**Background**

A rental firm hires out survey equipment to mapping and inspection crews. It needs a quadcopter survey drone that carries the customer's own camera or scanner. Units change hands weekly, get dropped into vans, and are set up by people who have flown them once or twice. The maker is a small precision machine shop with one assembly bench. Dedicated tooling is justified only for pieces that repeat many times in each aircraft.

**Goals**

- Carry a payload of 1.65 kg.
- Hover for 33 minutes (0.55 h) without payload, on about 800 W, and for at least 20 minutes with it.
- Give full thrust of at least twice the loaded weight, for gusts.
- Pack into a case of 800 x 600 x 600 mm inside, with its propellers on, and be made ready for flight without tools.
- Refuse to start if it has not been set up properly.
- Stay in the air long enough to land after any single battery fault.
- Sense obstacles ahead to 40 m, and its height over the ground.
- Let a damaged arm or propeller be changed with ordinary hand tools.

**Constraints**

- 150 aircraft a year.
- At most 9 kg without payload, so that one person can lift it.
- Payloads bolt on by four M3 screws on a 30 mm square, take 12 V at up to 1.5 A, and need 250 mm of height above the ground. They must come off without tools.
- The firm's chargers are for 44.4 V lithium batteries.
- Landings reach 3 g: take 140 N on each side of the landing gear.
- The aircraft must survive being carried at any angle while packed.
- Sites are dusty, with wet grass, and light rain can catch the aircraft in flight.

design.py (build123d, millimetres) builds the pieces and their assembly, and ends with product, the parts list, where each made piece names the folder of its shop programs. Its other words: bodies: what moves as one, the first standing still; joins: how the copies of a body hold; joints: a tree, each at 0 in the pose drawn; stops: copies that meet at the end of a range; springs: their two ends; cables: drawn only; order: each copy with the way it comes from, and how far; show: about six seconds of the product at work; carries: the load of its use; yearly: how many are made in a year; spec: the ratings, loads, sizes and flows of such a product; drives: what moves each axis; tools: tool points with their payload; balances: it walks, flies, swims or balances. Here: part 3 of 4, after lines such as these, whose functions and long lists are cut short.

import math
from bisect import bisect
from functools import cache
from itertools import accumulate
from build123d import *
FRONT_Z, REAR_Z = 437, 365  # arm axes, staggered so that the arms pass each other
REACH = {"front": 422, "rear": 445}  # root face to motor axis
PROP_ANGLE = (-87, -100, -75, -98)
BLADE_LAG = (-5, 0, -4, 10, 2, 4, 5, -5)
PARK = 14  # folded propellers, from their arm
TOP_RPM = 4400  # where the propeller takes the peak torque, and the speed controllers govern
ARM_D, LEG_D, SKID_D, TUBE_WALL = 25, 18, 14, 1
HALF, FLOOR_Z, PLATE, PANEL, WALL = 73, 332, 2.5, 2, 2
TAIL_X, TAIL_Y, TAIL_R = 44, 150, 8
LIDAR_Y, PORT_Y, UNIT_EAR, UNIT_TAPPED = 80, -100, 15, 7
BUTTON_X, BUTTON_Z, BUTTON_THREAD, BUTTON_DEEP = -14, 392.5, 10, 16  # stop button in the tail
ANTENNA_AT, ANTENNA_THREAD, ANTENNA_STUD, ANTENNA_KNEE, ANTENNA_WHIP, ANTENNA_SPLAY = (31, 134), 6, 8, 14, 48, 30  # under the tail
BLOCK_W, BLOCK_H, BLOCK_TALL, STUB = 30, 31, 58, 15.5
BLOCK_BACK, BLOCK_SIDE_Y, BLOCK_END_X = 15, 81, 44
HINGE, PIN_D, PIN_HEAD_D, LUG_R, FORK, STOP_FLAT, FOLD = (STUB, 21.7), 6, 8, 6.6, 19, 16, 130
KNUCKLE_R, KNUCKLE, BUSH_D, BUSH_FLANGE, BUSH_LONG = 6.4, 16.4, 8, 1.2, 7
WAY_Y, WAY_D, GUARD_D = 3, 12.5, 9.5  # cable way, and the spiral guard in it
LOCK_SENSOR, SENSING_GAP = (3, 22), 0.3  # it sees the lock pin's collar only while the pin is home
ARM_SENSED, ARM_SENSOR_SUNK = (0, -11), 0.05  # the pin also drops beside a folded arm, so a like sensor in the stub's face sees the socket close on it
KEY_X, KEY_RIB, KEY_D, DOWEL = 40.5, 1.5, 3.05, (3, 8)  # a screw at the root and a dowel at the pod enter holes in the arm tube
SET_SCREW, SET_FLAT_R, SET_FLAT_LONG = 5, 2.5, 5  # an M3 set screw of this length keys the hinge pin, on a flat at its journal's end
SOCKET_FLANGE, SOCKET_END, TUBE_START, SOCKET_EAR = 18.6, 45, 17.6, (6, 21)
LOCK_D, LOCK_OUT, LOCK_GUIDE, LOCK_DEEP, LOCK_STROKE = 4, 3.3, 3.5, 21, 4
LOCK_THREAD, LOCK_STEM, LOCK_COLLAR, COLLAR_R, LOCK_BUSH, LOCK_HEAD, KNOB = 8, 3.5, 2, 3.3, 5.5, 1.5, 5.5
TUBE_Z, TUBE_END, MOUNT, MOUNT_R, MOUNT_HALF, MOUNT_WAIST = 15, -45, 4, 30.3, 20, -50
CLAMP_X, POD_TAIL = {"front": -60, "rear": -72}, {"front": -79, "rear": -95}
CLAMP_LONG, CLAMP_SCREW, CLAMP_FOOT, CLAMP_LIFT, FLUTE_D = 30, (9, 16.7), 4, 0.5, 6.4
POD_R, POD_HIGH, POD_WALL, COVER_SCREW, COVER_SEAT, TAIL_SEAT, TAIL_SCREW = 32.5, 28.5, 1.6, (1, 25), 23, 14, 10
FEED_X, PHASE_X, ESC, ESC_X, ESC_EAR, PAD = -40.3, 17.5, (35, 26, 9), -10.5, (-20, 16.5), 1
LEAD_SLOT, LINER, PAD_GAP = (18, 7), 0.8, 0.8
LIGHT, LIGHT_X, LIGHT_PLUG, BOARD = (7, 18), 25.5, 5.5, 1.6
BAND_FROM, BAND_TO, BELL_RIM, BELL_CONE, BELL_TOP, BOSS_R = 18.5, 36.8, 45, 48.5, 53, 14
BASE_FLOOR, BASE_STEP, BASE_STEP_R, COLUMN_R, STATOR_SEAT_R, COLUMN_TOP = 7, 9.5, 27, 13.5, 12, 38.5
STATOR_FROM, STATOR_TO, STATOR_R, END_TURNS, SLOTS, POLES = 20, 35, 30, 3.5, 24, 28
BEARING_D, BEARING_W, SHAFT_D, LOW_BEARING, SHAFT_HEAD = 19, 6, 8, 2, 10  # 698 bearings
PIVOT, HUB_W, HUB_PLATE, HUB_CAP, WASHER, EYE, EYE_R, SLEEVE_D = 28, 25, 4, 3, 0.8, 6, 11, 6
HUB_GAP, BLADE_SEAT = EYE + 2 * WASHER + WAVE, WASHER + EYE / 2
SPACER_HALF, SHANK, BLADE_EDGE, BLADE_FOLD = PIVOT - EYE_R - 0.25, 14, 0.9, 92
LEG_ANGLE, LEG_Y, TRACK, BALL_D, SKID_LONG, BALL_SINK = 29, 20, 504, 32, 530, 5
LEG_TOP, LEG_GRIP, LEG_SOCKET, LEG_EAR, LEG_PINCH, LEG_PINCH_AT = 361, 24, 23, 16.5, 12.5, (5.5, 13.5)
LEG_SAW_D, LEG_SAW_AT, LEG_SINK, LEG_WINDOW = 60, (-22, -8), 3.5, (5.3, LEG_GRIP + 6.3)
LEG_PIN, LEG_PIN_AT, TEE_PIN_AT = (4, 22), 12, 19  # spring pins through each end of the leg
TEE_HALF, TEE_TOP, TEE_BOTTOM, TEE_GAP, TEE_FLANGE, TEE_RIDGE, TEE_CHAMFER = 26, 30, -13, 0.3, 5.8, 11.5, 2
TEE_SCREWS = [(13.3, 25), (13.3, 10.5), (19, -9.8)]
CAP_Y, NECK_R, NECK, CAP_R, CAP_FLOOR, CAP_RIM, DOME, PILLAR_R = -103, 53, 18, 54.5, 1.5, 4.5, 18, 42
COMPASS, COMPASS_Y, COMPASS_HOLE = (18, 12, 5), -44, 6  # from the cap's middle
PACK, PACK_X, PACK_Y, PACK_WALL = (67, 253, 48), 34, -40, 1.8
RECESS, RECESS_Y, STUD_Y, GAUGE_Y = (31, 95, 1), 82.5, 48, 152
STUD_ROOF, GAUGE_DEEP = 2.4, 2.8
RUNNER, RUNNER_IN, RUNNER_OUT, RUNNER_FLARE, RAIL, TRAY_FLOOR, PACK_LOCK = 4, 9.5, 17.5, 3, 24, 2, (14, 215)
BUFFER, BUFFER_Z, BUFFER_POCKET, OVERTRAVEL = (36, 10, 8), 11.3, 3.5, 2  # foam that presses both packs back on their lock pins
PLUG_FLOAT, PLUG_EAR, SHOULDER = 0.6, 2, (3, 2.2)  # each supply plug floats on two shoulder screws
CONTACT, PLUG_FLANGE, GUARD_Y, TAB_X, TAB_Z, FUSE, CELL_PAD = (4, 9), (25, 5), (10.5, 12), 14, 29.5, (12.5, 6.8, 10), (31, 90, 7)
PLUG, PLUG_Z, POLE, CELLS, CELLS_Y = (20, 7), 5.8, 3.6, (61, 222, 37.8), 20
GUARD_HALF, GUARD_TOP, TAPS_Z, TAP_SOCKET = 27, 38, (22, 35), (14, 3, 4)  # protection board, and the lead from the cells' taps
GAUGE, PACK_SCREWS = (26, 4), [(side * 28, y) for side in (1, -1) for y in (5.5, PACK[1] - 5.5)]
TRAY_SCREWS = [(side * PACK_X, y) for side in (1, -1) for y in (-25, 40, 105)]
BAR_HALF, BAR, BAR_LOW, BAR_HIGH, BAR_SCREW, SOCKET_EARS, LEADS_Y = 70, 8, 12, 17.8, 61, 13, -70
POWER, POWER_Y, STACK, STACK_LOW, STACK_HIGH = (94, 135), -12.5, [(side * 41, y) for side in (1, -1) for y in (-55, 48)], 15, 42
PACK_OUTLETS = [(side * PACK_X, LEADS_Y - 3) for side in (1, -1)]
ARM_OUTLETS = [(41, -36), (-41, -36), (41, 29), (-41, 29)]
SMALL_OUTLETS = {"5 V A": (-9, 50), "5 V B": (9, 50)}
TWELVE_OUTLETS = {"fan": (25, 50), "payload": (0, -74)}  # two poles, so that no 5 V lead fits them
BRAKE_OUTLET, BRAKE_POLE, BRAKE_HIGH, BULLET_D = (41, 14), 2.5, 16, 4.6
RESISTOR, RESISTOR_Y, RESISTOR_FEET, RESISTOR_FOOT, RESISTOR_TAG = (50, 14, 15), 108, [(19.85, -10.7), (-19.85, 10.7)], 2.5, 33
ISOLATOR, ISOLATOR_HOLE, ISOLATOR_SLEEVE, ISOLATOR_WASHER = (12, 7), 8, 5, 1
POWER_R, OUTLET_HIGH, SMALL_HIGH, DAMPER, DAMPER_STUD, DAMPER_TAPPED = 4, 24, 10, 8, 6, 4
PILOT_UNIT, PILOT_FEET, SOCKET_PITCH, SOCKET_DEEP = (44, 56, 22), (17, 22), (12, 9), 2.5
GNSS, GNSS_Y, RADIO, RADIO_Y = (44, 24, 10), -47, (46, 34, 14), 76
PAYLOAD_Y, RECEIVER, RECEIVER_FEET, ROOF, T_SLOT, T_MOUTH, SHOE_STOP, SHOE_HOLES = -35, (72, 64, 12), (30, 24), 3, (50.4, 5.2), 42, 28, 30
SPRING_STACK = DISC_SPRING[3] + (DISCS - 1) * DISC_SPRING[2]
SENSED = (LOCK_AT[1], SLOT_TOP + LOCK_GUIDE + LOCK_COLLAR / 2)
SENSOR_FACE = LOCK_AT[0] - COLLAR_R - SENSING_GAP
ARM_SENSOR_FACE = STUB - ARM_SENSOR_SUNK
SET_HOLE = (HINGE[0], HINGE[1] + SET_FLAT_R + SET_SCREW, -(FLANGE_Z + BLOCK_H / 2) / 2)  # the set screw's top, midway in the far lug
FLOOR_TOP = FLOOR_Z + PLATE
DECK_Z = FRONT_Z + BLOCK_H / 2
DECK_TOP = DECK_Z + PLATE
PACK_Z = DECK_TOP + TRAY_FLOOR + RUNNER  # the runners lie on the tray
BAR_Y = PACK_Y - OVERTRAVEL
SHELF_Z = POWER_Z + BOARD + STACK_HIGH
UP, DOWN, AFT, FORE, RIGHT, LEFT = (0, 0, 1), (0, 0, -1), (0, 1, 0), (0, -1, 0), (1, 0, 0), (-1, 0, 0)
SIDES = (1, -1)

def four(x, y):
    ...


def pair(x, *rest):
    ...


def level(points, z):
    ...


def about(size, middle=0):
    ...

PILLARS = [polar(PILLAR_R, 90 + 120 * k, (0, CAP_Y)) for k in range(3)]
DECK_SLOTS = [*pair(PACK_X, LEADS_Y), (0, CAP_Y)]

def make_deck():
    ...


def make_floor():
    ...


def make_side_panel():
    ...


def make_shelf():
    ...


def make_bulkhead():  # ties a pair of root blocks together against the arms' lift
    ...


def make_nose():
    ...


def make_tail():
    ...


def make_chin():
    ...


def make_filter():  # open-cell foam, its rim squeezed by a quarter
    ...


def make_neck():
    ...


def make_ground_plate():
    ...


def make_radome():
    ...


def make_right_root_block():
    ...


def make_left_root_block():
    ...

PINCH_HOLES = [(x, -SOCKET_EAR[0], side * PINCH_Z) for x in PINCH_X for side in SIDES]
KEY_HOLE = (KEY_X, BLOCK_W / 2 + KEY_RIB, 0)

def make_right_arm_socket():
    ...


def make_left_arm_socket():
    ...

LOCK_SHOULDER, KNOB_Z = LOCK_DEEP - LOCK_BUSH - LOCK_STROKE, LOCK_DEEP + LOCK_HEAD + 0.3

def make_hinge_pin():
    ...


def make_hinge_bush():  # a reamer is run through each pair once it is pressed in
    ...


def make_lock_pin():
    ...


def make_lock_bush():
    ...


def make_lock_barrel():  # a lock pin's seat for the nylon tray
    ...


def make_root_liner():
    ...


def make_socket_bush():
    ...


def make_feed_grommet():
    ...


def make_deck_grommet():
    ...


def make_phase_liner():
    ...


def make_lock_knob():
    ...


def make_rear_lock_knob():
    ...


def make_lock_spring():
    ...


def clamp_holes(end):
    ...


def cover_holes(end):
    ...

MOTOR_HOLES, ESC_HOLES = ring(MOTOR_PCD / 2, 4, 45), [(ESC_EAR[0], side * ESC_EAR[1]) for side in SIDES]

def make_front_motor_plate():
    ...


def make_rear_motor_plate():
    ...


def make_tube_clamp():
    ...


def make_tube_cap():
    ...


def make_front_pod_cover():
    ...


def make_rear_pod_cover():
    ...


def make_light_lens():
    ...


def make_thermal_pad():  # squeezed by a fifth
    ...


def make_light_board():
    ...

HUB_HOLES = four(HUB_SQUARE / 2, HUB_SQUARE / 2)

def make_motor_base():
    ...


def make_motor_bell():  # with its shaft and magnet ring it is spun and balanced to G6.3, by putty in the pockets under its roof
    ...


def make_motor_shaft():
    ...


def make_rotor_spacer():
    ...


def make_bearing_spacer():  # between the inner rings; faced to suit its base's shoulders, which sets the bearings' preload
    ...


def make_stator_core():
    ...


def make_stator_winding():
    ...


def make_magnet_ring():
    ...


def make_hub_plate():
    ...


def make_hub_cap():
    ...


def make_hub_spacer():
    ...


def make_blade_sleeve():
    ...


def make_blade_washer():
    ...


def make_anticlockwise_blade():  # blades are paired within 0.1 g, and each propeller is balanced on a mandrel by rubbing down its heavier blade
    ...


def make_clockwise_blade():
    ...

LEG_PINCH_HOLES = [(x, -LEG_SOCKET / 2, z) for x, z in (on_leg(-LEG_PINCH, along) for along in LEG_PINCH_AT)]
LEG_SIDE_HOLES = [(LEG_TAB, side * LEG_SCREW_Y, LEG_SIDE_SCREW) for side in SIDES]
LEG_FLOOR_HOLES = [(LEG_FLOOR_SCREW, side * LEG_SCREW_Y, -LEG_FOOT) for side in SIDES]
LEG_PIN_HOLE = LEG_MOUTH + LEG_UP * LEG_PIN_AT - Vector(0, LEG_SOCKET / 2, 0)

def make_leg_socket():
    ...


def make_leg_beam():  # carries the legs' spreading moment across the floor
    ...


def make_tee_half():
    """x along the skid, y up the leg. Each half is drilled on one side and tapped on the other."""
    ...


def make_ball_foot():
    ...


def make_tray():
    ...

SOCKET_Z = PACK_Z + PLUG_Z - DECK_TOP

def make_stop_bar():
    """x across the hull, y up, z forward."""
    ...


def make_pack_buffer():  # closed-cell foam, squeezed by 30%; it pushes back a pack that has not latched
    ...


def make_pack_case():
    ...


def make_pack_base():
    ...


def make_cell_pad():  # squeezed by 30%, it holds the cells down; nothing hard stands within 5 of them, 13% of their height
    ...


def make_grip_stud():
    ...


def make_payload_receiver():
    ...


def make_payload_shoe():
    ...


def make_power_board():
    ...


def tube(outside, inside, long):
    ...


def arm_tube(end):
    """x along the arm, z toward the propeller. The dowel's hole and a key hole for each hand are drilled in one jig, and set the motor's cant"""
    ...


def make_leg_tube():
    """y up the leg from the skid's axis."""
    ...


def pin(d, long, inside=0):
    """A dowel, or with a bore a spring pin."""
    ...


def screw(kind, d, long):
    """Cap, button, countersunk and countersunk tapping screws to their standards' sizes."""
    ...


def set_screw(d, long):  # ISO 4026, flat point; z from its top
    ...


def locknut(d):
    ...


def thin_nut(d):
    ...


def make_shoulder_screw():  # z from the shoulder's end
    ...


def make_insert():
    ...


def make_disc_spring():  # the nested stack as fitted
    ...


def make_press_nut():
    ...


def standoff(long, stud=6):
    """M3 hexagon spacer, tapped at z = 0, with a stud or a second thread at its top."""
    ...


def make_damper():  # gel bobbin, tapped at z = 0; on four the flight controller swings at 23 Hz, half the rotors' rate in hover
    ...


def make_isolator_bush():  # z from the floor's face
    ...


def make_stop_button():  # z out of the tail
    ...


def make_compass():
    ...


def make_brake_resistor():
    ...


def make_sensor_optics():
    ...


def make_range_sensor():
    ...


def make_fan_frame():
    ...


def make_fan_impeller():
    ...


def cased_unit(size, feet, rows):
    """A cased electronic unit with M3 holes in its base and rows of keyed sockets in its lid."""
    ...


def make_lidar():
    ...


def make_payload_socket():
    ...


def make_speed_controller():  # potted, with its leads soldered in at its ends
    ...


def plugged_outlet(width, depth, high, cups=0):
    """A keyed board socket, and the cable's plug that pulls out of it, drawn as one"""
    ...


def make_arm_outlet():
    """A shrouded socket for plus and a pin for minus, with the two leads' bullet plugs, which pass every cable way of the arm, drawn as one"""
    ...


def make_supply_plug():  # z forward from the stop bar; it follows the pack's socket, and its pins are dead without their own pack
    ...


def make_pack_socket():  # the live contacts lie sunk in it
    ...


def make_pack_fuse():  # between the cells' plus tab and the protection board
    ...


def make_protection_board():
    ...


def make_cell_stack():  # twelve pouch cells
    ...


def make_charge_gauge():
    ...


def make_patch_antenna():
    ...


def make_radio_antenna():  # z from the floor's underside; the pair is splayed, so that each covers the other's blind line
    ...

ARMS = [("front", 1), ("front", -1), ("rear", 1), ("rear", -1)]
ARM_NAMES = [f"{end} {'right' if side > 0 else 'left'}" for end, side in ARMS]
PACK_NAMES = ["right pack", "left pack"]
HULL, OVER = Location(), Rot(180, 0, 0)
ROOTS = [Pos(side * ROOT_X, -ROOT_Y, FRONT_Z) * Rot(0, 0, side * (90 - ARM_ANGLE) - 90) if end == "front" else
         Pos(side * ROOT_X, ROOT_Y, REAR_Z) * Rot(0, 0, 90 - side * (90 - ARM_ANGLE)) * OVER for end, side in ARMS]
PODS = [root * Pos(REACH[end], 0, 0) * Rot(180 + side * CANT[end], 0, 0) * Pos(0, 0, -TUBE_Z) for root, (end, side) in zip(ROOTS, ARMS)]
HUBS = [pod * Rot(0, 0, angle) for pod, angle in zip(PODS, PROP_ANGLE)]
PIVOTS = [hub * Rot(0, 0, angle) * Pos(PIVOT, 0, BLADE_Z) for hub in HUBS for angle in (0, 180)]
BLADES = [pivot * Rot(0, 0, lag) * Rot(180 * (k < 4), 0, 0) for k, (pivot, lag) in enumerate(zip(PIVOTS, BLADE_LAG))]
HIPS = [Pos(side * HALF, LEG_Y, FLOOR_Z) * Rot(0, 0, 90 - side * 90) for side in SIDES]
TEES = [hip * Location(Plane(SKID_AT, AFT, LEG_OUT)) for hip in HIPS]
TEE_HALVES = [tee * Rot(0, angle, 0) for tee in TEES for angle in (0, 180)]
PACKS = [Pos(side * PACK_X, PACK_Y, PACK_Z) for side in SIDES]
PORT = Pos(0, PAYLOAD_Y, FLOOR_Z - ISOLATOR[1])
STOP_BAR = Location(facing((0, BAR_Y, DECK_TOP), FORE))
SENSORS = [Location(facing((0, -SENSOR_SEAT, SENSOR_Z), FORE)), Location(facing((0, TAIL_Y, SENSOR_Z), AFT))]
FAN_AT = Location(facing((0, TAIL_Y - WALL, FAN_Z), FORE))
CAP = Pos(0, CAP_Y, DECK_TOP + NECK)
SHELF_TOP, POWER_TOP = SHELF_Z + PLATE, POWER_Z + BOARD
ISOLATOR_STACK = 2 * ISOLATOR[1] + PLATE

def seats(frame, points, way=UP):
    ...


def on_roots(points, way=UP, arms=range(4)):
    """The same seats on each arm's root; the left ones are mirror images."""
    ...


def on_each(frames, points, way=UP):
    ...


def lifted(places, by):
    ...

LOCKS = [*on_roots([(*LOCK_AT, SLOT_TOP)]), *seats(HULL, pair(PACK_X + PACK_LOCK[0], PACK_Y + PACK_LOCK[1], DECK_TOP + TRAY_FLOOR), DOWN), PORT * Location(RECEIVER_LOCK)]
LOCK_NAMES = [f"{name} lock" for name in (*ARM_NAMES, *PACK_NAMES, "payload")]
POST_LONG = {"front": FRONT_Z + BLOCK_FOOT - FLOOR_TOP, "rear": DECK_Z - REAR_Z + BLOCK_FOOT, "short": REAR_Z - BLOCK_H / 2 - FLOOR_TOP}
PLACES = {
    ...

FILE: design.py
    "Twelve volt outlet": [Pos(x, y, POWER_TOP) for x, y in TWELVE_OUTLETS.values()],
    "Small outlet": [Pos(x, y, POWER_TOP) for x, y in SMALL_OUTLETS.values()],
    "Shelf post": seats(HULL, level(STACK, SHELF_Z), DOWN),
    "Shelf": [Pos(0, 0, SHELF_Z)],
    "Shelf screw": seats(HULL, level(STACK, SHELF_TOP)),
    "Flight controller": [Pos(0, 0, SHELF_TOP + DAMPER)],
    "Satellite receiver": [Pos(0, GNSS_Y, SHELF_TOP)],
    "Radio": [Pos(0, RADIO_Y, SHELF_TOP)],
    "Damper": seats(HULL, level(four(*PILOT_FEET), SHELF_TOP)),
    "Damper screw": seats(HULL, level(four(*PILOT_FEET), SHELF_Z), DOWN),
    "Isolator bush": [*seats(PORT, level(four(*RECEIVER_FEET), ISOLATOR[1]), DOWN), *seats(PORT, level(four(*RECEIVER_FEET), ISOLATOR[1] + PLATE))],
    "Isolator sleeve": seats(PORT, level(four(*RECEIVER_FEET), 0)),
    "Isolator washer": seats(PORT, level(four(*RECEIVER_FEET), ISOLATOR_STACK)),
    "Isolator screw": seats(PORT, level(four(*RECEIVER_FEET), ISOLATOR_STACK + ISOLATOR_WASHER)),
    "Payload receiver": [PORT],
    "Payload shoe": [PORT],
    "Shoe stop": seats(PORT, [(0, SHOE_STOP, -ROOF)], DOWN),
    "Deck grommet": [Pos(x, y, DECK_TOP) * Rot(0, 0, 90) for x, y in DECK_SLOTS],
    "Neck": [Pos(0, CAP_Y, DECK_TOP)],
    "Ground plate": [CAP],
    "Patch antenna": lifted([CAP], CAP_FLOOR),
    "Compass": [CAP * Pos(0, COMPASS_Y, CAP_FLOOR)],
    "Radome": [CAP],
    "Radome insert": seats(HULL, level(PILLARS, DECK_TOP + NECK + CAP_FLOOR), DOWN),
    "Cap screw": seats(HULL, level(PILLARS, DECK_Z), DOWN),
    "Stop bar": [STOP_BAR],
    "Stop bar screw": seats(HULL, pair(BAR_SCREW, BAR_Y - BAR / 2, DECK_Z), DOWN),
    "Supply plug": [STOP_BAR * Pos(side * PACK_X, SOCKET_Z, BAR) for side in SIDES],
    "Plug screw": seats(STOP_BAR, [(side * PACK_X + x, SOCKET_Z, BAR) for side in SIDES for x in about(2 * SOCKET_EARS)]),
    "Pack buffer": [STOP_BAR * Pos(0, BUFFER_Z, BUFFER_POCKET) * OVER],
    "Tray": [Pos(0, 0, DECK_TOP)],
    "Press nut": seats(HULL, level(TRAY_SCREWS, DECK_Z), DOWN),
    "Tray screw": seats(HULL, level(TRAY_SCREWS, DECK_TOP + TRAY_FLOOR)),
    "Pack case": PACKS,
    "Pack base": PACKS,
    "Case screw": on_each(PACKS, level(PACK_SCREWS, 0), DOWN),
    "Stud screw": on_each(PACKS, [(0, STUD_Y, PACK[2] - RECESS[2] - STUD_ROOF)], DOWN),
    "Cell stack": PACKS,
    "Protection board": PACKS,
    "Pack fuse": PACKS,
    "Pack socket": PACKS,
    "Cell pad": lifted(PACKS, PACK_WALL + CELLS[2]),
    "Grip stud": [pack * Pos(0, STUD_Y, PACK[2] - RECESS[2]) for pack in PACKS],
    "Charge gauge": [pack * Pos(0, GAUGE_Y, PACK[2]) for pack in PACKS],
    "Lock barrel": LOCKS[4:6],
    "Lock pin": LOCKS,
    "Lock spring": lifted(LOCKS, LOCK_GUIDE + LOCK_COLLAR),
    "Lock bush": lifted(LOCKS, LOCK_DEEP),
    "Lock knob": lifted(LOCKS[:2] + LOCKS[4:], KNOB_Z),
    "Rear lock knob": lifted(LOCKS[2:4], KNOB_Z),
    "Lock sensor": on_roots([(SENSOR_FACE, *SENSED)], LEFT),
    "Arm sensor": on_roots([(ARM_SENSOR_FACE, *ARM_SENSED)], LEFT),
    "Root liner": on_roots([(-BLOCK_BACK, WAY_Y, 0)], LEFT),
    "Socket bush": on_roots([(TUBE_START, WAY_Y, 0)], RIGHT),
    "Feed grommet": [pod * Pos(FEED_X, 0, 0) for pod in PODS],
    "Phase liner": [pod * OVER * Pos(PHASE_X, 0, MOUNT) for pod in PODS],
    "Right arm socket": ROOTS[::2],
    "Left arm socket": ROOTS[1::2],
    "Hinge bush": [seat for k in range(4) for z, way in ((KNUCKLE / 2, UP), (-KNUCKLE / 2, DOWN)) for seat in on_roots([(*HINGE, z)], way, [k])],
    "Hinge pin": [seat * Rot(0, 0, side * 90) for seat, (_, side) in zip(on_roots([(*HINGE, BLOCK_H / 2)]), ARMS)],
    "Disc spring": on_roots([(*HINGE, -BLOCK_H / 2)], DOWN),
    "Hinge nut": on_roots([(*HINGE, -BLOCK_H / 2 - SPRING_STACK)], DOWN),
    "Hinge set screw": on_roots([SET_HOLE], AFT),
    "Socket pinch screw": on_roots(PINCH_HOLES, FORE),
    "Key screw": on_roots([KEY_HOLE], AFT),
    "Front arm tube": [pod * Pos(TUBE_START - REACH["front"], 0, TUBE_Z) for pod in PODS[:2]],
    "Rear arm tube": [pod * Pos(TUBE_START - REACH["rear"], 0, TUBE_Z) for pod in PODS[2:]],
    "Pod dowel": [pod * Pos(CLAMP_X[end], 0, -MOUNT) for pod, (end, _) in zip(PODS, ARMS)],
    "Tube cap": [pod * Pos(TUBE_END, 0, 0) for pod in PODS],
    "Tube clamp": [pod * Pos(CLAMP_X[end], 0, 0) for pod, (end, _) in zip(PODS, ARMS)],
    "Clamp screw": [seat for pod, (end, _) in zip(PODS, ARMS) for seat in seats(pod, level(clamp_holes(end), CLAMP_FOOT))],
    "Front motor plate": PODS[:2],
    "Rear motor plate": PODS[2:],
    "Motor screw": on_each(PODS, level(MOTOR_HOLES, -MOUNT), DOWN),
    "Thermal pad": [pod * OVER * Pos(ESC_X, 0, MOUNT) for pod in PODS],
    "Speed controller": [pod * OVER * Pos(0, 0, MOUNT) for pod in PODS],
    "Controller screw": on_each(PODS, level(ESC_HOLES, -MOUNT - 2), DOWN),
    "Light board": [pod * OVER * Pos(LIGHT_X, 0, MOUNT) for pod in PODS],
    "Front pod cover": [pod * OVER for pod in PODS[:2]],
    "Rear pod cover": [pod * OVER for pod in PODS[2:]],
    "Light lens": [pod * OVER for pod in PODS],
    "Cover screw": on_each(PODS, level(cover_holes("front")[:2], -COVER_SEAT), DOWN),
    "Cover tail screw": [seat for pod, (end, _) in zip(PODS, ARMS) for seat in seats(pod, level(cover_holes(end)[2:], -TAIL_SEAT), DOWN)],
    "Motor base": PODS,
    "Stator core": PODS,
    "Stator winding": PODS,
    "Bearing outer ring": on_each(PODS, [(0, 0, LOW_BEARING), (0, 0, COLUMN_TOP - BEARING_W)]),
    "Bearing inner ring": on_each(PODS, [(0, 0, LOW_BEARING), (0, 0, COLUMN_TOP - BEARING_W)]),
    "Motor bell": HUBS,
    "Magnet ring": HUBS,
    "Motor shaft": HUBS,
    "Rotor spacer": lifted(HUBS, COLUMN_TOP),
    "Bearing spacer": lifted(HUBS, LOW_BEARING + BEARING_W),
    "Shaft washer": lifted(HUBS, LOW_BEARING - 1),
    "Shaft screw": on_each(HUBS, [(0, 0, LOW_BEARING - 1)], DOWN),
    "Hub plate": lifted(HUBS, BELL_TOP),
    "Hub spacer": lifted(HUBS, BELL_TOP + HUB_PLATE),
    "Hub cap": lifted(HUBS, BELL_TOP + HUB_PLATE + HUB_GAP),
    "Hub screw": on_each(HUBS, level(HUB_HOLES, BELL_TOP + HUB_PLATE + HUB_GAP + HUB_CAP)),
    "Blade sleeve": lifted(PIVOTS, -BLADE_SEAT),
    "Blade washer": on_each(PIVOTS, [(0, 0, -BLADE_SEAT), (0, 0, EYE / 2)]),
    "Wave washer": lifted(PIVOTS, BLADE_SEAT),
    "Blade screw": lifted(PIVOTS, HUB_GAP - BLADE_SEAT + HUB_CAP),
    "Clockwise blade": BLADES[:2] + BLADES[6:],
    "Anticlockwise blade": BLADES[2:6],
    "Leg socket": HIPS,
    "Leg beam": [Pos(0, LEG_Y, FLOOR_Z)],
    "Leg screw": [seat for hip in HIPS for seat in seats(hip, LEG_SIDE_HOLES, RIGHT) + seats(hip, LEG_FLOOR_HOLES, DOWN)],
    "Leg pinch screw": lifted(on_each(HIPS, LEG_PINCH_HOLES, FORE), -LEG_SINK),
    "Leg tube": TEES,
    "Leg pin": [seat for hip, tee in zip(HIPS, TEES) for seat in (tee * Pos(0, TEE_PIN_AT, -LEG_PIN[1] / 2), *lifted(seats(hip, [LEG_PIN_HOLE], AFT), (LEG_SOCKET - LEG_PIN[1]) / 2))],
    "Tee half": TEE_HALVES,
    "Tee screw": on_each(TEE_HALVES, level(TEE_SCREWS, TEE_FLANGE)),
    "Skid tube": on_each(TEES, [(-SKID_LONG / 2 - BALL_SINK, 0, 0)], RIGHT),
    "Ball foot": [seat for tee in TEES for side in SIDES for seat in seats(tee, [(side * SKID_LONG / 2, 0, 0)], (-side, 0, 0))],
}


def copies(name, shape):
    return [place * shape for place in PLACES[name]]


if __name__ == "__main__":
    assembly = Compound(children=[
        *copies("Floor", make_floor()),  # Floor
        *copies("Deck", make_deck()),  # Deck
        *copies("Side panel", make_side_panel()),  # Side panel
        *copies("Right root block", make_right_root_block()),  # Right root block
        *copies("Left root block", make_left_root_block()),  # Left root block
        *copies("Panel screw", screw("button", 3, 8)),  # Panel screw
        *copies("Bulkhead", make_bulkhead()),  # Bulkhead
        *copies("Bulkhead screw", screw("countersunk", 3, 8)),  # Bulkhead screw
        *copies("Front post", standoff(POST_LONG["front"])),  # Front post

        *copies("Rear post", standoff(POST_LONG["rear"])),  # Rear post
        *copies("Short post", standoff(POST_LONG["short"])),  # Short post
        *copies("Floor screw", screw("button", 3, 8)),  # Floor screw
        *copies("Deck screw", screw("button", 3, 8)),  # Deck screw
        *copies("Nose", make_nose()),  # Nose
        *copies("Nose insert", make_insert()),  # Nose insert
        *copies("Tail", make_tail()),  # Tail
        *copies("Shell screw", screw("button", 3, 12)),  # Shell screw
        *copies("Chin", make_chin()),  # Chin
        *copies("Filter", make_filter()),  # Filter
        *copies("Chin screw", screw("button", 3, 10)),  # Chin screw
        *copies("Range sensor", make_range_sensor()),  # Range sensor
        *copies("Sensor optics", make_sensor_optics()),  # Sensor optics
        *copies("Sensor screw", screw("cap", 3, 14)),  # Sensor screw
        *copies("Fan frame", make_fan_frame()),  # Fan frame
        *copies("Fan impeller", make_fan_impeller()),  # Fan impeller
        *copies("Fan screw", screw("button", 3, 20)),  # Fan screw
        *copies("Fan nut", locknut(3)),  # Fan nut
        *copies("Radio antenna", make_radio_antenna()),  # Radio antenna
        *copies("Antenna nut", thin_nut(ANTENNA_THREAD)),  # Antenna nut
        *copies("Stop button", make_stop_button()),  # Stop button
        *copies("Button nut", thin_nut(BUTTON_THREAD)),  # Button nut
        *copies("Brake resistor", make_brake_resistor()),  # Brake resistor
        *copies("Resistor screw", screw("button", 3, 10)),  # Resistor screw
        *copies("Resistor nut", locknut(3)),  # Resistor nut
        *copies("Lidar", make_lidar()),  # Lidar
        *copies("Payload socket", make_payload_socket()),  # Payload socket
        *copies("Unit screw", screw("button", 3, 6)),  # Unit screw
        *copies("Board post", standoff(STACK_LOW, 0)),  # Board post
        *copies("Board post screw", screw("button", 3, 6)),  # Board post screw
        *copies("Power board", make_power_board()),  # Power board
        *copies("Power outlet", plugged_outlet(15.5, 8, OUTLET_HIGH, 4.2)),  # Power outlet
        *copies("Arm outlet", make_arm_outlet()),  # Arm outlet
        *copies("Brake outlet", plugged_outlet(10.2, 5.2, BRAKE_HIGH)),  # Brake outlet
        *copies("Twelve volt outlet", plugged_outlet(7.4, 5.8, SMALL_HIGH)),  # Twelve volt outlet
        *copies("Small outlet", plugged_outlet(12.4, 5.8, SMALL_HIGH)),  # Small outlet
        *copies("Shelf post", standoff(STACK_HIGH)),  # Shelf post
        *copies("Shelf", make_shelf()),  # Shelf
        *copies("Shelf screw", screw("button", 3, 8)),  # Shelf screw
        *copies("Flight controller", cased_unit(PILOT_UNIT, tuple(four(*PILOT_FEET)), 6)),  # Flight controller
        *copies("Satellite receiver", cased_unit(GNSS, tuple(pair(UNIT_EAR, 0)), 1)),  # Satellite receiver
        *copies("Radio", cased_unit(RADIO, tuple(pair(UNIT_EAR, 0)), 2)),  # Radio
        *copies("Damper", make_damper()),  # Damper
        *copies("Damper screw", screw("button", 3, 6)),  # Damper screw
        *copies("Isolator bush", make_isolator_bush()),  # Isolator bush
        *copies("Isolator sleeve", tube(ISOLATOR_SLEEVE, 3.2, ISOLATOR_STACK)),  # Isolator sleeve
        *copies("Isolator washer", tube(ISOLATOR[0], 3.2, ISOLATOR_WASHER)),  # Isolator washer
        *copies("Isolator screw", screw("button", 3, 25)),  # Isolator screw
        *copies("Payload receiver", make_payload_receiver()),  # Payload receiver
        *copies("Payload shoe", make_payload_shoe()),  # Payload shoe
        *copies("Shoe stop", screw("cap", 3, 4)),  # Shoe stop
        *copies("Deck grommet", make_deck_grommet()),  # Deck grommet
        *copies("Neck", make_neck()),  # Neck
        *copies("Ground plate", make_ground_plate()),  # Ground plate
        *copies("Patch antenna", make_patch_antenna()),  # Patch antenna
        *copies("Compass", make_compass()),  # Compass
        *copies("Radome", make_radome()),  # Radome
        *copies("Radome insert", make_insert()),  # Radome insert
        *copies("Cap screw", screw("cap", 3, 30)),  # Cap screw
        *copies("Stop bar", make_stop_bar()),  # Stop bar
        *copies("Stop bar screw", screw("button", 3, 8)),  # Stop bar screw
        *copies("Supply plug", make_supply_plug()),  # Supply plug
        *copies("Plug screw", make_shoulder_screw()),  # Plug screw
        *copies("Pack buffer", make_pack_buffer()),  # Pack buffer
        *copies("Tray", make_tray()),  # Tray
        *copies("Press nut", make_press_nut()),  # Press nut
        *copies("Tray screw", screw("button", 3, 8)),  # Tray screw
        *copies("Pack case", make_pack_case()),  # Pack case
        *copies("Pack base", make_pack_base()),  # Pack base
        *copies("Case screw", screw("tapping", 2.9, 9.5)),  # Case screw
        *copies("Stud screw", screw("countersunk", 3, 8)),  # Stud screw
        *copies("Cell stack", make_cell_stack()),  # Cell stack
        *copies("Protection board", make_protection_board()),  # Protection board
        *copies("Pack fuse", make_pack_fuse()),  # Pack fuse
        *copies("Pack socket", make_pack_socket()),  # Pack socket
        *copies("Cell pad", make_cell_pad()),  # Cell pad
        *copies("Grip stud", make_grip_stud()),  # Grip stud
        *copies("Charge gauge", make_charge_gauge()),  # Charge gauge
        *copies("Lock barrel", make_lock_barrel()),  # Lock barrel
        *copies("Lock pin", make_lock_pin()),  # Lock pin
        *copies("Lock spring", make_lock_spring()),  # Lock spring
        *copies("Lock bush", make_lock_bush()),  # Lock bush
        *copies("Lock knob", make_lock_knob()),  # Lock knob
        *copies("Rear lock knob", make_rear_lock_knob()),  # Rear lock knob
        *copies("Lock sensor", pin(*LOCK_SENSOR)),  # Lock sensor
        *copies("Arm sensor", pin(*LOCK_SENSOR)),  # Arm sensor
        *copies("Root liner", make_root_liner()),  # Root liner
        *copies("Socket bush", make_socket_bush()),  # Socket bush
        *copies("Feed grommet", make_feed_grommet()),  # Feed grommet
        *copies("Phase liner", make_phase_liner()),  # Phase liner
        *copies("Right arm socket", make_right_arm_socket()),  # Right arm socket
        *copies("Left arm socket", make_left_arm_socket()),  # Left arm socket
        *copies("Hinge bush", make_hinge_bush()),  # Hinge bush
        *copies("Hinge pin", make_hinge_pin()),  # Hinge pin
        *copies("Disc spring", make_disc_spring()),  # Disc spring
        *copies("Hinge nut", locknut(4)),  # Hinge nut
        *copies("Hinge set screw", set_screw(3, SET_SCREW)),  # Hinge set screw
        *copies("Socket pinch screw", screw("cap", 3, 12)),  # Socket pinch screw
        *copies("Key screw", screw("button", 3, 5)),  # Key screw
        *copies("Front arm tube", arm_tube("front")),  # Front arm tube
        *copies("Rear arm tube", arm_tube("rear")),  # Rear arm tube
        *copies("Pod dowel", pin(*DOWEL)),  # Pod dowel
        *copies("Tube cap", make_tube_cap()),  # Tube cap
        *copies("Tube clamp", make_tube_clamp()),  # Tube clamp
        *copies("Clamp screw", screw("cap", 3, 8)),  # Clamp screw
        *copies("Front motor plate", make_front_motor_plate()),  # Front motor plate
        *copies("Rear motor plate", make_rear_motor_plate()),  # Rear motor plate
        *copies("Motor screw", screw("countersunk", 3, 10)),  # Motor screw
        *copies("Thermal pad", make_thermal_pad()),  # Thermal pad
        *copies("Speed controller", make_speed_controller()),  # Speed controller
        *copies("Controller screw", screw("button", 3, 6)),  # Controller screw
        *copies("Light board", make_light_board()),  # Light board
        *copies("Front pod cover", make_front_pod_cover()),  # Front pod cover
        *copies("Rear pod cover", make_rear_pod_cover()),  # Rear pod cover
        *copies("Light lens", make_light_lens()),  # Light lens
        *copies("Cover screw", screw("button", 3, 25)),  # Cover screw
        *copies("Cover tail screw", screw("button", 3, 16)),  # Cover tail screw
        *copies("Motor base", make_motor_base()),  # Motor base
        *copies("Stator core", make_stator_core()),  # Stator core
        *copies("Stator winding", make_stator_winding()),  # Stator winding
        *copies("Bearing outer ring", tube(BEARING_D, 12, BEARING_W)),  # Bearing outer ring
        *copies("Bearing inner ring", tube(11.5, SHAFT_D, BEARING_W)),  # Bearing inner ring
        *copies("Motor bell", make_motor_bell()),  # Motor bell
        *copies("Magnet ring", make_magnet_ring()),  # Magnet ring
        *copies("Motor shaft", make_motor_shaft()),  # Motor shaft
        *copies("Rotor spacer", make_rotor_spacer()),  # Rotor spacer
        *copies("Bearing spacer", make_bearing_spacer()),  # Bearing spacer
        *copies("Shaft washer", tube(10, 5.3, 1)),  # Shaft washer
        *copies("Shaft screw", screw("button", 5, 8)),  # Shaft screw
        *copies("Hub plate", make_hub_plate()),  # Hub plate
        *copies("Hub spacer", make_hub_spacer()),  # Hub spacer
        *copies("Hub cap", make_hub_cap()),  # Hub cap
        *copies("Hub screw", screw("button", 3, 25)),  # Hub screw
        *copies("Blade sleeve", make_blade_sleeve()),  # Blade sleeve
        *copies("Blade washer", make_blade_washer()),  # Blade washer
        *copies("Wave washer", tube(12, 6.4, 0.5)),  # Wave washer
        *copies("Blade screw", screw("button", 4, 20)),  # Blade screw
        *copies("Clockwise blade", make_clockwise_blade()),  # Clockwise blade
        *copies("Anticlockwise blade", make_anticlockwise_blade()),  # Anticlockwise blade
        *copies("Leg socket", make_leg_socket()),  # Leg socket
        *copies("Leg beam", make_leg_beam()),  # Leg beam
        *copies("Leg screw", screw("button", 3, 12)),  # Leg screw
        *copies("Leg pinch screw", screw("cap", 3, 16)),  # Leg pinch screw
        *copies("Leg tube", make_leg_tube()),  # Leg tube
        *copies("Leg pin", pin(*LEG_PIN, 2.4)),  # Leg pin
        *copies("Tee half", make_tee_half()),  # Tee half
        *copies("Tee screw", screw("button", 3, 12)),  # Tee screw
        *copies("Skid tube", tube(SKID_D, SKID_D - 2 * TUBE_WALL, SKID_LONG + 2 * BALL_SINK)),  # Skid tube
        *copies("Ball foot", make_ball_foot()),  # Ball foot
    ])


# ================================================================ Product

def every(*names):
    return [f"{name}-{k + 1}" for name in names for k in range(len(PLACES[name]))]


def share(k, count, *names):
    """The copies that belong to the k-th of count like units."""
    return [copy for name in names for size in [len(PLACES[name]) // count] for copy in every(name)[k * size:(k + 1) * size]]


def spot(frame, point=(0, 0, 0)):
    return [round(v, 3) for v in (frame * Pos(*point)).position]


def heading(frame, way=UP):
    return [round(v, 5) for v in ((frame * Pos(*way)).position - frame.position).normalized()]


def place_of(copy):
    name, _, number = copy.rpartition("-")
    return PLACES[name][int(number) - 1]


def put(*names, way=UP, travel=40):
    """Steps for copies that each come in along a way of their own frame; those that come the same way share a step."""
    steps = {}
    for name in names:
        steps.setdefault(tuple(heading(place_of(name), way)), []).append(name)
    return [{"put": alike, "from": list(way), "travel": travel} for way, alike in steps.items()]


def one_by_one(*names, **how):
    return [step for name in names for step in put(name, **how)]


def group(name, first, steps, way, travel):
    """Built aside on the first copies, then brought in along a way of the hull."""
    return [{"group": name, "steps": [{"put": list(first)}, *steps]}, {"put": ["@" + name], "from": list(way), "travel": travel}]


def arm_pieces(k):
    end, side = ARMS[k]
    hand, end = "Right" if side > 0 else "Left", end.capitalize()
    blades = share(k // 2, 2, "Clockwise blade" if k in (0, 3) else "Anticlockwise blade")
    return {"block": f"{hand} root block-{k // 2 + 1}", "socket": f"{hand} arm socket-{k // 2 + 1}", "tube": f"{end} arm tube-{k % 2 + 1}",
            "plate": f"{end} motor plate-{k % 2 + 1}", "cover": f"{end} pod cover-{k % 2 + 1}", "blades": blades}


KNOBS = [*every("Lock knob")[:2], *every("Rear lock knob"), *every("Lock knob")[2:]]


def lock_steps(k):
    return one_by_one(*share(k, len(LOCKS), "Lock pin", "Lock spring", "Lock bush"), KNOBS[k])


def arm_steps(k):
    name, p, root, pod, side = ARM_NAMES[k], arm_pieces(k), ROOTS[k], PODS[k], ARMS[k][1]
    own = lambda *names: share(k, 4, *names)
    bearings = [{"put": list(rings), "from": heading(pod, way), "travel": 20} for *rings, way in zip(own("Bearing outer ring"), own("Bearing inner ring"), (DOWN, UP))]
    bearings[1:1] = put(*own("Bearing spacer"))
    rotor = group(f"{name} bell", own("Motor bell"), put(*own("Motor shaft"), travel=60) + one_by_one(*own("Magnet ring", "Rotor spacer"), way=DOWN, travel=50), heading(pod), 60)
    motor = group(f"{name} motor", own("Motor base"), [*bearings, {"put": own("Stator core", "Stator winding"), "from": heading(pod), "travel": 30}, *rotor,
                                                      *put(*own("Shaft washer"), way=DOWN), *put(*own("Shaft screw"))], heading(pod), 30)
    tubed = group(f"{name} tube", [p["socket"]], [*put(*own("Hinge bush", "Socket bush")), *put(p["tube"], way=RIGHT), *put(*own("Key screw", "Socket pinch screw")), *put(*own("Tube cap"), way=RIGHT)], heading(pod), 60)
    cover = group(f"{name} cover", [p["cover"]], put(*own("Light lens"), way=RIGHT), heading(pod, DOWN), 40)
    steps = [*put(*own("Feed grommet", "Pod dowel")), *motor, *put(*own("Motor screw")), *one_by_one(*own("Phase liner", "Thermal pad", "Speed controller", "Light board")), *put(*own("Controller screw")), *tubed,
             *put(*own("Tube clamp")), *put(*own("Clamp screw")), *cover, *put(*own("Cover screw", "Cover tail screw"))]
    return [*group(f"{name} arm", [p["plate"]], steps, heading(root, RIGHT), 60), *put(*own("Hinge pin"), travel=45), *one_by_one(*own("Disc spring", "Hinge nut", "Hinge set screw"), travel=15)]


def propeller_steps(k):
    own, up = lambda *names: share(k, 4, *names), heading(PODS[k])
    washers = own("Blade washer")
    steps = [*put(*own("Hub spacer")), *put(*washers[::2]), *put(*own("Blade sleeve")), {"put": arm_pieces(k)["blades"], "from": up, "travel": 40}, *put(*washers[1::2]),
             *put(*own("Wave washer")), *put(*own("Hub cap")), *put(*own("Blade screw"))]
    return [*group(f"{ARM_NAMES[k]} propeller", own("Hub plate"), steps, up, 40), *put(*own("Hub screw"))]


def side_steps(k):
    blocks, screws = [arm_pieces(j)["block"] for j in (k, k + 2)], share(k, 4, "Panel screw") + share(k + 2, 4, "Panel screw")
    steps = [*({"put": [corner], "from": list(way), "travel": 40} for corner, way in zip(blocks, (FORE, AFT))), *put(*screws), *put(*every("Root liner")[k::2], *every("Lock sensor", "Arm sensor")[k::2]),
             *put(*share(k, 2, "Front post", "Rear post", "Short post"), way=DOWN, travel=20)]
    return group(f"side {k + 1}", share(k, 2, "Side panel"), steps, UP, 40)


def leg_steps(k):
    own = lambda *names: share(k, 2, *names)
    first, second = own("Tee half")
    steps = [{"put": [tube], "from": heading(TEES[k], DOWN), "travel": 30} for tube in own("Skid tube", "Leg tube")]
    steps += [*put(second), *put(*own("Tee screw")), *put(own("Leg pin")[0]), *put(*own("Ball foot"), way=DOWN)]
    return [*group(f"leg {k + 1}", [first], steps, heading(TEES[k], FORE), 50), *put(*own("Leg pinch screw")), *put(own("Leg pin")[1], way=DOWN)]


def pack_steps(k):
    own = lambda *names: share(k, 2, *names)
    core = group(f"cells {k + 1}", own("Cell stack"), one_by_one(*own("Pack fuse", "Protection board", "Pack socket"), way=FORE) + put(*own("Cell pad")), UP, 30)
    case = group(f"case {k + 1}", own("Pack case"), put(*own("Grip stud", "Charge gauge")) + put(*own("Stud screw"), travel=60), UP, 60)
    return group(f"pack {k + 1}", own("Pack base"), [*core, *case, *put(*own("Case screw"))], AFT, PACK[1] + 20) + lock_steps(4 + k)


def end_steps(k, shell, more=()):
    sensor = {"put": share(k, 2, "Range sensor", "Sensor optics"), "from": heading(SENSORS[k]), "travel": 30}
    return [*group(shell.lower(), every(shell), [sensor, *put(*share(k, 2, "Sensor screw")), *more], heading(SENSORS[k]), 80), *put(*share(k, 2, "Shell screw"))]


# The arms go on while the hull is open. Each brings its speed controller's leads, whose plugs pass the root liner one by one and are pushed home from above.
OUTLETS = ("Power outlet", "Arm outlet", "Brake outlet", "Small outlet", "Twelve volt outlet")
bushes, unit_screws = every("Isolator bush"), every("Unit screw")
ORDER = [
    {"put": every("Floor")}, *put(*bushes), *put(*every("Isolator sleeve")),
    *group("payload port", every("Payload receiver"), [*put(*every("Shoe stop")), *put(*every("Payload shoe"), way=FORE, travel=70), *lock_steps(6)], DOWN, 30),
    *put(*every("Isolator washer")), *put(*every("Isolator screw")), *put(*every("Brake resistor")), *put(*every("Resistor screw")), *put(*every("Resistor nut")),
    *put(*every("Radio antenna"), way=DOWN), *put(*every("Antenna nut")), *put(*every("Lidar", "Payload socket")), *put(*unit_screws[:4]), *put(*every("Board post")), *put(*every("Board post screw")),
    *side_steps(0), *side_steps(1), *put(*every("Floor screw")), *put(*every("Bulkhead")), *put(*every("Bulkhead screw")),
    *put(*every("Leg beam"), travel=130), *put(*every("Leg socket"), way=RIGHT), *put(*every("Leg screw")),
    *group("power board", every("Power board"), put(*every(*OUTLETS)), UP, 120), *put(*every("Shelf post"), way=DOWN, travel=120),
    *group("avionics", every("Shelf"), [*group("damped controller", every("Flight controller"), put(*every("Damper"), way=DOWN), UP, 30), *put(*every("Damper screw")),
                                        *put(*every("Satellite receiver", "Radio")), *put(*unit_screws[4:])], UP, 80), *put(*every("Shelf screw"), travel=70),
    *(step for k in range(4) for step in arm_steps(k)),
    *group("deck", every("Deck"), [*put(*every("Press nut", "Deck grommet")), *group("stop bar", every("Stop bar"), [*put(*every("Supply plug", "Pack buffer")), *put(*every("Plug screw"))], UP, 30),
                                   *put(*every("Stop bar screw")), *one_by_one(*every("Neck", "Ground plate", "Patch antenna", "Compass")),
                                   *group("radome", every("Radome"), put(*every("Radome insert")), UP, 30), *put(*every("Cap screw"))], UP, 50),
    *put(*every("Deck screw")),
    *end_steps(0, "Nose", put(*every("Nose insert"))),
    *end_steps(1, "Tail", [*put(*every("Stop button")), *put(*every("Button nut")), {"put": every("Fan frame", "Fan impeller"), "from": list(FORE), "travel": 60},
                           *put(*every("Fan screw")), *put(*every("Fan nut"))]),
    {"group": "tray", "steps": [{"put": every("Tray")}, *put(*every("Lock barrel"))]}, {"put": ["@tray"], "path": [[0, 0, 3], [0, 12, 0], [0, 0, 40]]}, *put(*every("Tray screw")),
    *group("chin", every("Chin"), put(*every("Filter")), DOWN, 20), *put(*every("Chin screw")),
    *leg_steps(0), *leg_steps(1),
    *(step for k in range(4) for step in lock_steps(k)),
    *(step for k in range(4) for step in propeller_steps(k)),
    *pack_steps(0), *pack_steps(1),
]

BODIES, JOINTS, STOPS, DRIVES, SPRINGS = {"hull": []}, [], [], [], []
JOINS = [
    *([nut, "Deck-1", "press"] for nut in every("Press nut")),
    *([insert, f"{shell}-1", "press"] for shell in ("Radome", "Nose") for insert in every(f"{shell} insert")),
    *([grommet, "Deck-1", "glue"] for grommet in every("Deck grommet")),
    *([outlet, "Power board-1", "solder"] for outlet in every(*OUTLETS)),
    *([barrel, "Tray-1", "glue"] for barrel in every("Lock barrel")),
    ["Patch antenna-1", "Ground plate-1", "glue"], ["Compass-1", "Ground plate-1", "glue"], ["Pack buffer-1", "Stop bar-1", "glue"],
]

for k, name in enumerate(LOCK_NAMES):
    knob, plunger, spring, bush = KNOBS[k], *share(k, len(LOCKS), "Lock pin", "Lock spring", "Lock bush")
    housing = arm_pieces(k)["block"] if k < 4 else f"Lock barrel-{k - 3}" if k < 6 else "Payload receiver-1"
    BODIES[name] = [plunger, knob]
    JOINS += [[knob, plunger, "glue"], [bush, housing, "glue"]]
    JOINTS.append({"name": name, "type": "slide", "on": "hull", "moves": name, "at": spot(LOCKS[k]), "axis": heading(LOCKS[k]), "range": [0, LOCK_STROKE]})
    STOPS += [{"joint": name, "at": 0, "between": [plunger, housing]}, {"joint": name, "at": LOCK_STROKE, "between": [plunger, bush]}]
    SPRINGS.append({"copy": spring, "from": [name, spot(LOCKS[k], (0, 0, LOCK_GUIDE + LOCK_COLLAR))], "to": ["hull", spot(LOCKS[k], (0, 0, LOCK_DEEP - LOCK_BUSH))]})


def parked(k):
    """Both blades laid back along the arm, and turned a little away from the hull."""
    name, side = ARM_NAMES[k], ARMS[k][1]
    return {f"{name} rotor": -90 - side * PARK - PROP_ANGLE[k], f"{name} blade 1": -90 - BLADE_LAG[2 * k], f"{name} blade 2": 90 - BLADE_LAG[2 * k + 1]}


def fold_first(k):
    """A rear arm passes under the front one with its blades parked; the front arm follows."""
    rear = 2 + k % 2
    moves = {f"{ARM_NAMES[rear]} lock": LOCK_STROKE, **parked(rear)}
    return moves if k == rear else {**moves, f"{ARM_NAMES[rear]} fold": FOLD, f"{ARM_NAMES[k]} lock": LOCK_STROKE}


for k, name in enumerate(ARM_NAMES):
    p, side, own = arm_pieces(k), ARMS[k][1], lambda *names: share(k, 4, *names)
    BODIES[f"{name} arm"] = [p["socket"], p["tube"], p["plate"], p["cover"], *own(
        "Hinge bush", "Socket bush", "Feed grommet", "Phase liner", "Socket pinch screw", "Key screw", "Pod dowel", "Tube cap", "Tube clamp", "Clamp screw", "Motor screw", "Thermal pad", "Speed controller",
        "Controller screw", "Light board", "Light lens", "Cover screw", "Cover tail screw", "Motor base", "Stator core", "Stator winding", "Bearing outer ring")]
    BODIES[f"{name} rotor"] = own("Motor bell", "Magnet ring", "Motor shaft", "Rotor spacer", "Bearing spacer", "Bearing inner ring", "Shaft washer", "Shaft screw", "Hub plate", "Hub spacer",
                                  "Hub cap", "Hub screw", "Blade sleeve", "Blade washer", "Wave washer", "Blade screw")
    JOINTS += [
        {"name": f"{name} fold", "type": "hinge", "on": "hull", "moves": f"{name} arm", "at": spot(place_of(*own("Hinge pin"))), "axis": heading(ROOTS[k], (0, 0, side)),
         "range": [0, FOLD], "after": fold_first(k), "holds_by": [own("Hinge bush")[1], p["block"]]},
        {"name": f"{name} rotor", "type": "hinge", "on": f"{name} arm", "moves": f"{name} rotor", "at": spot(PODS[k], (0, 0, STATOR_FROM)), "axis": heading(PODS[k])}]
    STOPS += [{"joint": f"{name} fold", "at": angle, "between": [p["socket"], p["block"]]} for angle in (0, FOLD)]
    DRIVES.append({"joint": f"{name} rotor", "by": own("Stator core", "Magnet ring"), "rated": 1.0, "peak": 2.0, "speed": TOP_RPM * 6})  # 14 A and 27 A
    for j, blade in enumerate(p["blades"]):
        body, pivot, ends = f"{name} blade {j + 1}", PIVOTS[2 * k + j], list(about(2 * BLADE_FOLD, -BLADE_LAG[2 * k + j]))
        BODIES[body] = [blade]
        JOINTS.append({"name": body, "type": "hinge", "on": f"{name} rotor", "moves": body, "at": spot(pivot), "axis": heading(pivot), "range": ends,
                       "holds_by": [own("Blade washer")[2 * j + 1], blade]})
        STOPS += [{"joint": body, "at": angle, "between": [blade, *own("Hub spacer")]} for angle in ends]
    base, shaft, bell = own("Motor base", "Motor shaft", "Motor bell")
    JOINS += [[p["socket"], p["tube"], "clamp"], [*own("Tube clamp"), p["tube"], "clamp"], [*own("Tube cap"), p["tube"], "glue"], [*own("Light lens"), p["cover"], "glue"],
              [*own("Light board"), p["plate"], "glue"], [*own("Stator core"), base, "glue"], [*own("Magnet ring"), bell, "glue"], [shaft, bell, "press"],
              [*own("Root liner"), p["block"], "glue"], [*own("Socket bush"), p["socket"], "glue"], *([sleeve, p["plate"], "glue"] for sleeve in own("Feed grommet", "Phase liner")),
              *([bush, p["socket"], "press"] for bush in own("Hinge bush")), *([outer, base, "press"] for outer in own("Bearing outer ring")),
              [*own("Pod dowel"), p["plate"], "press"], *([sensor, p["block"], "glue"] for sensor in own("Lock sensor", "Arm sensor")), [*own("Shaft screw"), shaft, "glue"],
              *([bolt, bell, "glue"] for bolt in own("Hub screw")), *([bolt, *own("Hub plate"), "glue"] for bolt in own("Blade screw"))]

for k, name in enumerate(PACK_NAMES):
    own = lambda *names: share(k, 2, *names)
    BODIES[name] = own("Pack base", "Pack case", "Case screw", "Stud screw", "Cell stack", "Cell pad", "Pack fuse", "Protection board", "Pack socket", "Grip stud", "Charge gauge")
    JOINTS.append({"name": name, "type": "slide", "on": "hull", "moves": name, "at": spot(PACKS[k]), "axis": list(AFT), "range": [0, PACK[1]], "comes_out": True,
                   "after": {f"{name} lock": LOCK_STROKE}})
    leg, skid = own("Leg tube", "Skid tube")
    JOINS += [*([*own(part, "Protection board"), "solder"] for part in ("Cell stack", "Pack fuse", "Pack socket")), [*own("Cell stack", "Pack fuse"), "solder"],
              *([*own("Cell stack", part), "glue"] for part in ("Pack base", "Cell pad")),
              [*own("Charge gauge", "Pack case"), "glue"], *([held, seat, "press"] for held, seat in zip(own("Leg pin"), (own("Tee half")[0], *own("Leg socket")))),
              [*own("Leg socket"), leg, "clamp"], *([half, held, "clamp"] for half in own("Tee half") for held in (leg, skid)), *([foot, skid, "glue"] for foot in own("Ball foot"))]

BODIES["payload shoe"], BODIES["fan"] = every("Payload shoe"), every("Fan impeller")
JOINTS += [{"name": "payload shoe", "type": "slide", "on": "hull", "moves": "payload shoe", "at": spot(PORT), "axis": list(FORE), "range": [0, RECEIVER[1]], "comes_out": True,
            "after": {"payload lock": LOCK_STROKE}},
           {"name": "fan", "type": "hinge", "on": "hull", "moves": "fan", "at": spot(FAN_AT), "axis": heading(FAN_AT)}]
DRIVES.append({"joint": "fan", "by": every("Fan frame", "Fan impeller"), "rated": 0.0005, "peak": 0.001, "speed": 6000 * 6})


def lead(d, colour, *corners):
    """A cable from corner to corner, each (body, point), with a bend of a little over three diameters at each."""
    points, through = [Vector(*point) for _, point in corners], []
    ways = [(b - a).normalized() for a, b in zip(points, points[1:])]
    for k, (body, _) in enumerate(corners):
        before, after = ways[max(k - 1, 0)], ways[min(k, len(ways) - 1)]
        run = 3.15 * d * math.tan(math.radians(before.get_angle(after)) / 2)
        for point, way in [(points[k] - before * run, before), (points[k] + after * run, after)][:1 + (run > 0.01)]:
            through.append([body, [round(v, 2) for v in point], [round(v, 4) for v in way]])
    return {"d": d, "finish": f"{colour} rubber", "through": through}


def on(body, frame, *points):
    return [(body, spot(frame, point)) for point in points]


def in_body(d, colour, *points):
    return lead(d, colour, *on("hull", HULL, *points))


def lid_socket(y, top, column, row):
    return column * SOCKET_PITCH[0], y + row * SOCKET_PITCH[1], top - SOCKET_DEEP


def to_pilot(column, row, z):
    """The last two corners of a cable that drops from the height z into a socket of the flight controller."""
    x, y, floor = lid_socket(0, SHELF_TOP + DAMPER + PILOT_UNIT[2], column, row)
    return (x, y, z), (x, y, floor)


def rising(point, z):
    return point, (*point[:2], z)


WIRE_GAP, FRONT_LOOP, REAR_LOOP, LOW_RUN, HIGH_RUN, TOP_RUN = 3.3, (50, 8, 402), 422, 434, 446, 449
SIGNAL_LOOP, BUNDLE = [(22, 20), (42, 20), (42, -45)], {1: (0.7, 1.8), -1: (0.7, -1.8), 0: (-1.8, 0)}  # the three leads in their guard
ARM_SENSOR_RISER = (-25, -14)  # where the arm sensor's lead rises behind the root block, clear of the arm's leads


def hull_run(k, pole, mouth):
    """Corners of an arm lead inside the hull, from its plug to the root block; each makes a loop that gives the 45 of slack which the fold takes."""
    (end, side), (x, y), shift = ARMS[k], ARM_OUTLETS[k], pole * WIRE_GAP
    plug = (x, y + pole * POLE, POWER_TOP + OUTLET_HIGH)
    if end == "front":
        bend, (out, aft, low) = mouth(9 if pole else 15), FRONT_LOOP
        loop = [*rising(plug, low - shift), (side * out, aft + shift, low - shift), (side * out, aft + shift, bend[2])]
        return [*(loop if pole else [*to_pilot(side, -0.5, HIGH_RUN)[::-1], *((side * x, y, HIGH_RUN) for x, y in SIGNAL_LOOP)]), bend]
    bend = mouth({1: 13, -1: 18, 0: 24}[pole])
    start = rising(plug, REAR_LOOP - shift) if pole else to_pilot(side, 0.5, FRONT_Z)[::-1]
    return [*start, (*bend[:2], start[1][2]), bend]


def arm_leads(k):
    """Plus, minus and signal through block, socket, tube and motor plate; then the phase leads and the light's."""
    (end, side), arm, (inlet, outlet), leads = ARMS[k], f"{ARM_NAMES[k]} arm", about(ESC[0], ESC_X), []
    for pole, d, colour, across in ((1, 3.5, "red", -4.5), (-1, 3.5, "black", 0), (0, 2.5, "white", 4.5)):
        way = (side * (WAY_Y + BUNDLE[pole][0]), BUNDLE[pole][1] * (1 if end == "front" else -1))
        hull = hull_run(k, pole, lambda back: spot(ROOTS[k], (-BLOCK_BACK - back, *way)))
        pod = [(x, side * across, z) for x, z in ((CLAMP_X[end] - CLAMP_LONG, TUBE_Z), (FEED_X, TUBE_Z), (FEED_X, -12), (inlet, -12))]
        leads.append(lead(d, colour, *on("hull", HULL, *hull), *on("hull", ROOTS[k], (4 - BLOCK_BACK, *way)), *on(arm, ROOTS[k], (SOCKET_END, *way)), *on(arm, PODS[k], *pod)))
    for y in (-WIRE_GAP, 0, WIRE_GAP):
        leads.append(lead(3.2, "black", *on(arm, PODS[k], (outlet, y, -12), *rising((PHASE_X, y, -12), STATOR_FROM - END_TURNS))))
    return leads + [lead(1.6, "grey", *on(arm, PODS[k], (outlet, 9, -12), *rising((LIGHT_X, LIGHT_PLUG, -12), -MOUNT - BOARD)))]


def fold_leads(k):
    """The leads of lock sensor and arm sensor, and the guard round the arm's leads: a sheathed spring spiral, hooked behind both liners and tied to the leads at its outer end.
    The fold stretches it; it draws itself straight again and guides the leads back, so that nothing bows out between the closing faces."""
    (end, side), arm = ARMS[k], f"{ARM_NAMES[k]} arm"
    way, back = (side * WAY_Y, 0), SENSOR_FACE - LOCK_SENSOR[1]
    tail, bend = (spot(ROOTS[k], (x, side * SENSED[0], SENSED[1])) for x in (back, back - 10))
    corners = [(ARM_SENSOR_FACE - LOCK_SENSOR[1], ARM_SENSED[0]), (-BLOCK_BACK - 3, ARM_SENSED[0]), ARM_SENSOR_RISER]
    *run, riser = (spot(ROOTS[k], (x, side * y, ARM_SENSED[1])) for x, y in corners)
    row = -1.5 if end == "front" else 1.5
    return [lead(GUARD_D, "black", *on("hull", ROOTS[k], (-BLOCK_BACK - LINER, *way), (STUB - 4, *way)), *on(arm, ROOTS[k], (TUBE_START + LINER, *way))),
            in_body(1.6, "grey", tail, *rising(bend, TOP_RUN), *to_pilot(side, row, TOP_RUN)),
            in_body(1.6, "grey", *run, *rising(riser, HIGH_RUN), *to_pilot(0.8 * side, row, HIGH_RUN))]


def button_lead(k):
    """The first corners of the k-th of three leads from the stop button."""
    x = BUTTON_X + 2.5 * (k - 1)
    return (x, TAIL_Y - BUTTON_DEEP, BUTTON_Z), *rising((x, 108, BUTTON_Z), TOP_RUN)


def pack_leads(k):
    """From the supply plug to the power board and from the stop button to the plug; inside the pack, flat leads from the cells' taps and along the roof to the gauge."""
    name, (x, y), roof, socket = PACK_NAMES[k], PACK_OUTLETS[k], PACK[2] - PACK_WALL - 0.5, GUARD_Y[1] + TAP_SOCKET[1]
    z, signal, between = PACK_Z + PLUG_Z, x - SIDES[k] * 7.8, (socket + CELLS_Y - 0.5) / 2
    return [lead(0.5, "grey", *on(name, PACKS[k], *rising((22, sum(GUARD_Y) / 2, GUARD_TOP), roof), (22, GAUGE_Y, roof), (GAUGE[0] / 2, GAUGE_Y, roof))),
            lead(0.5, "white", *on(name, PACKS[k], (0, CELLS_Y - 0.5, TAPS_Z[0]), *rising((0, between, TAPS_Z[0]), TAPS_Z[1]), (0, socket, TAPS_Z[1]))),
            in_body(1.6, "grey", *button_lead(2 - 2 * k), *rising((signal, LEADS_Y, TOP_RUN), z), (signal, BAR_Y - BAR - PLUG_EAR, z)),
            *(in_body(4.5, colour, (pole, BAR_Y - BAR - 6, z), (pole, y, z), (pole, y, POWER_TOP + OUTLET_HIGH)) for pole, colour in ((x + POLE, "red"), (x - POLE, "black")))]


def brake_lead(side, colour):
    x, y, high = BRAKE_OUTLET[0], BRAKE_OUTLET[1] + side * BRAKE_POLE, 386 - side * 1.2
    tag = (side * RESISTOR_TAG, RESISTOR_Y, FLOOR_TOP + RESISTOR[2] / 2 + 1.5)
    return in_body(2.2, colour, *rising((x, y, POWER_TOP + BRAKE_HIGH), high), (RESISTOR_TAG, y + 10, high), (RESISTOR_TAG, 62, high), *rising(tag, high)[::-1])


SMALL = {name: (x, y, POWER_TOP + SMALL_HIGH) for name, (x, y) in {**SMALL_OUTLETS, **TWELVE_OUTLETS}.items()}
GNSS_TOP, RADIO_TOP, PORT_TOP, CAP_TOP = SHELF_TOP + GNSS[2], SHELF_TOP + RADIO[2], FLOOR_Z + 17, DECK_TOP + NECK + CAP_FLOOR
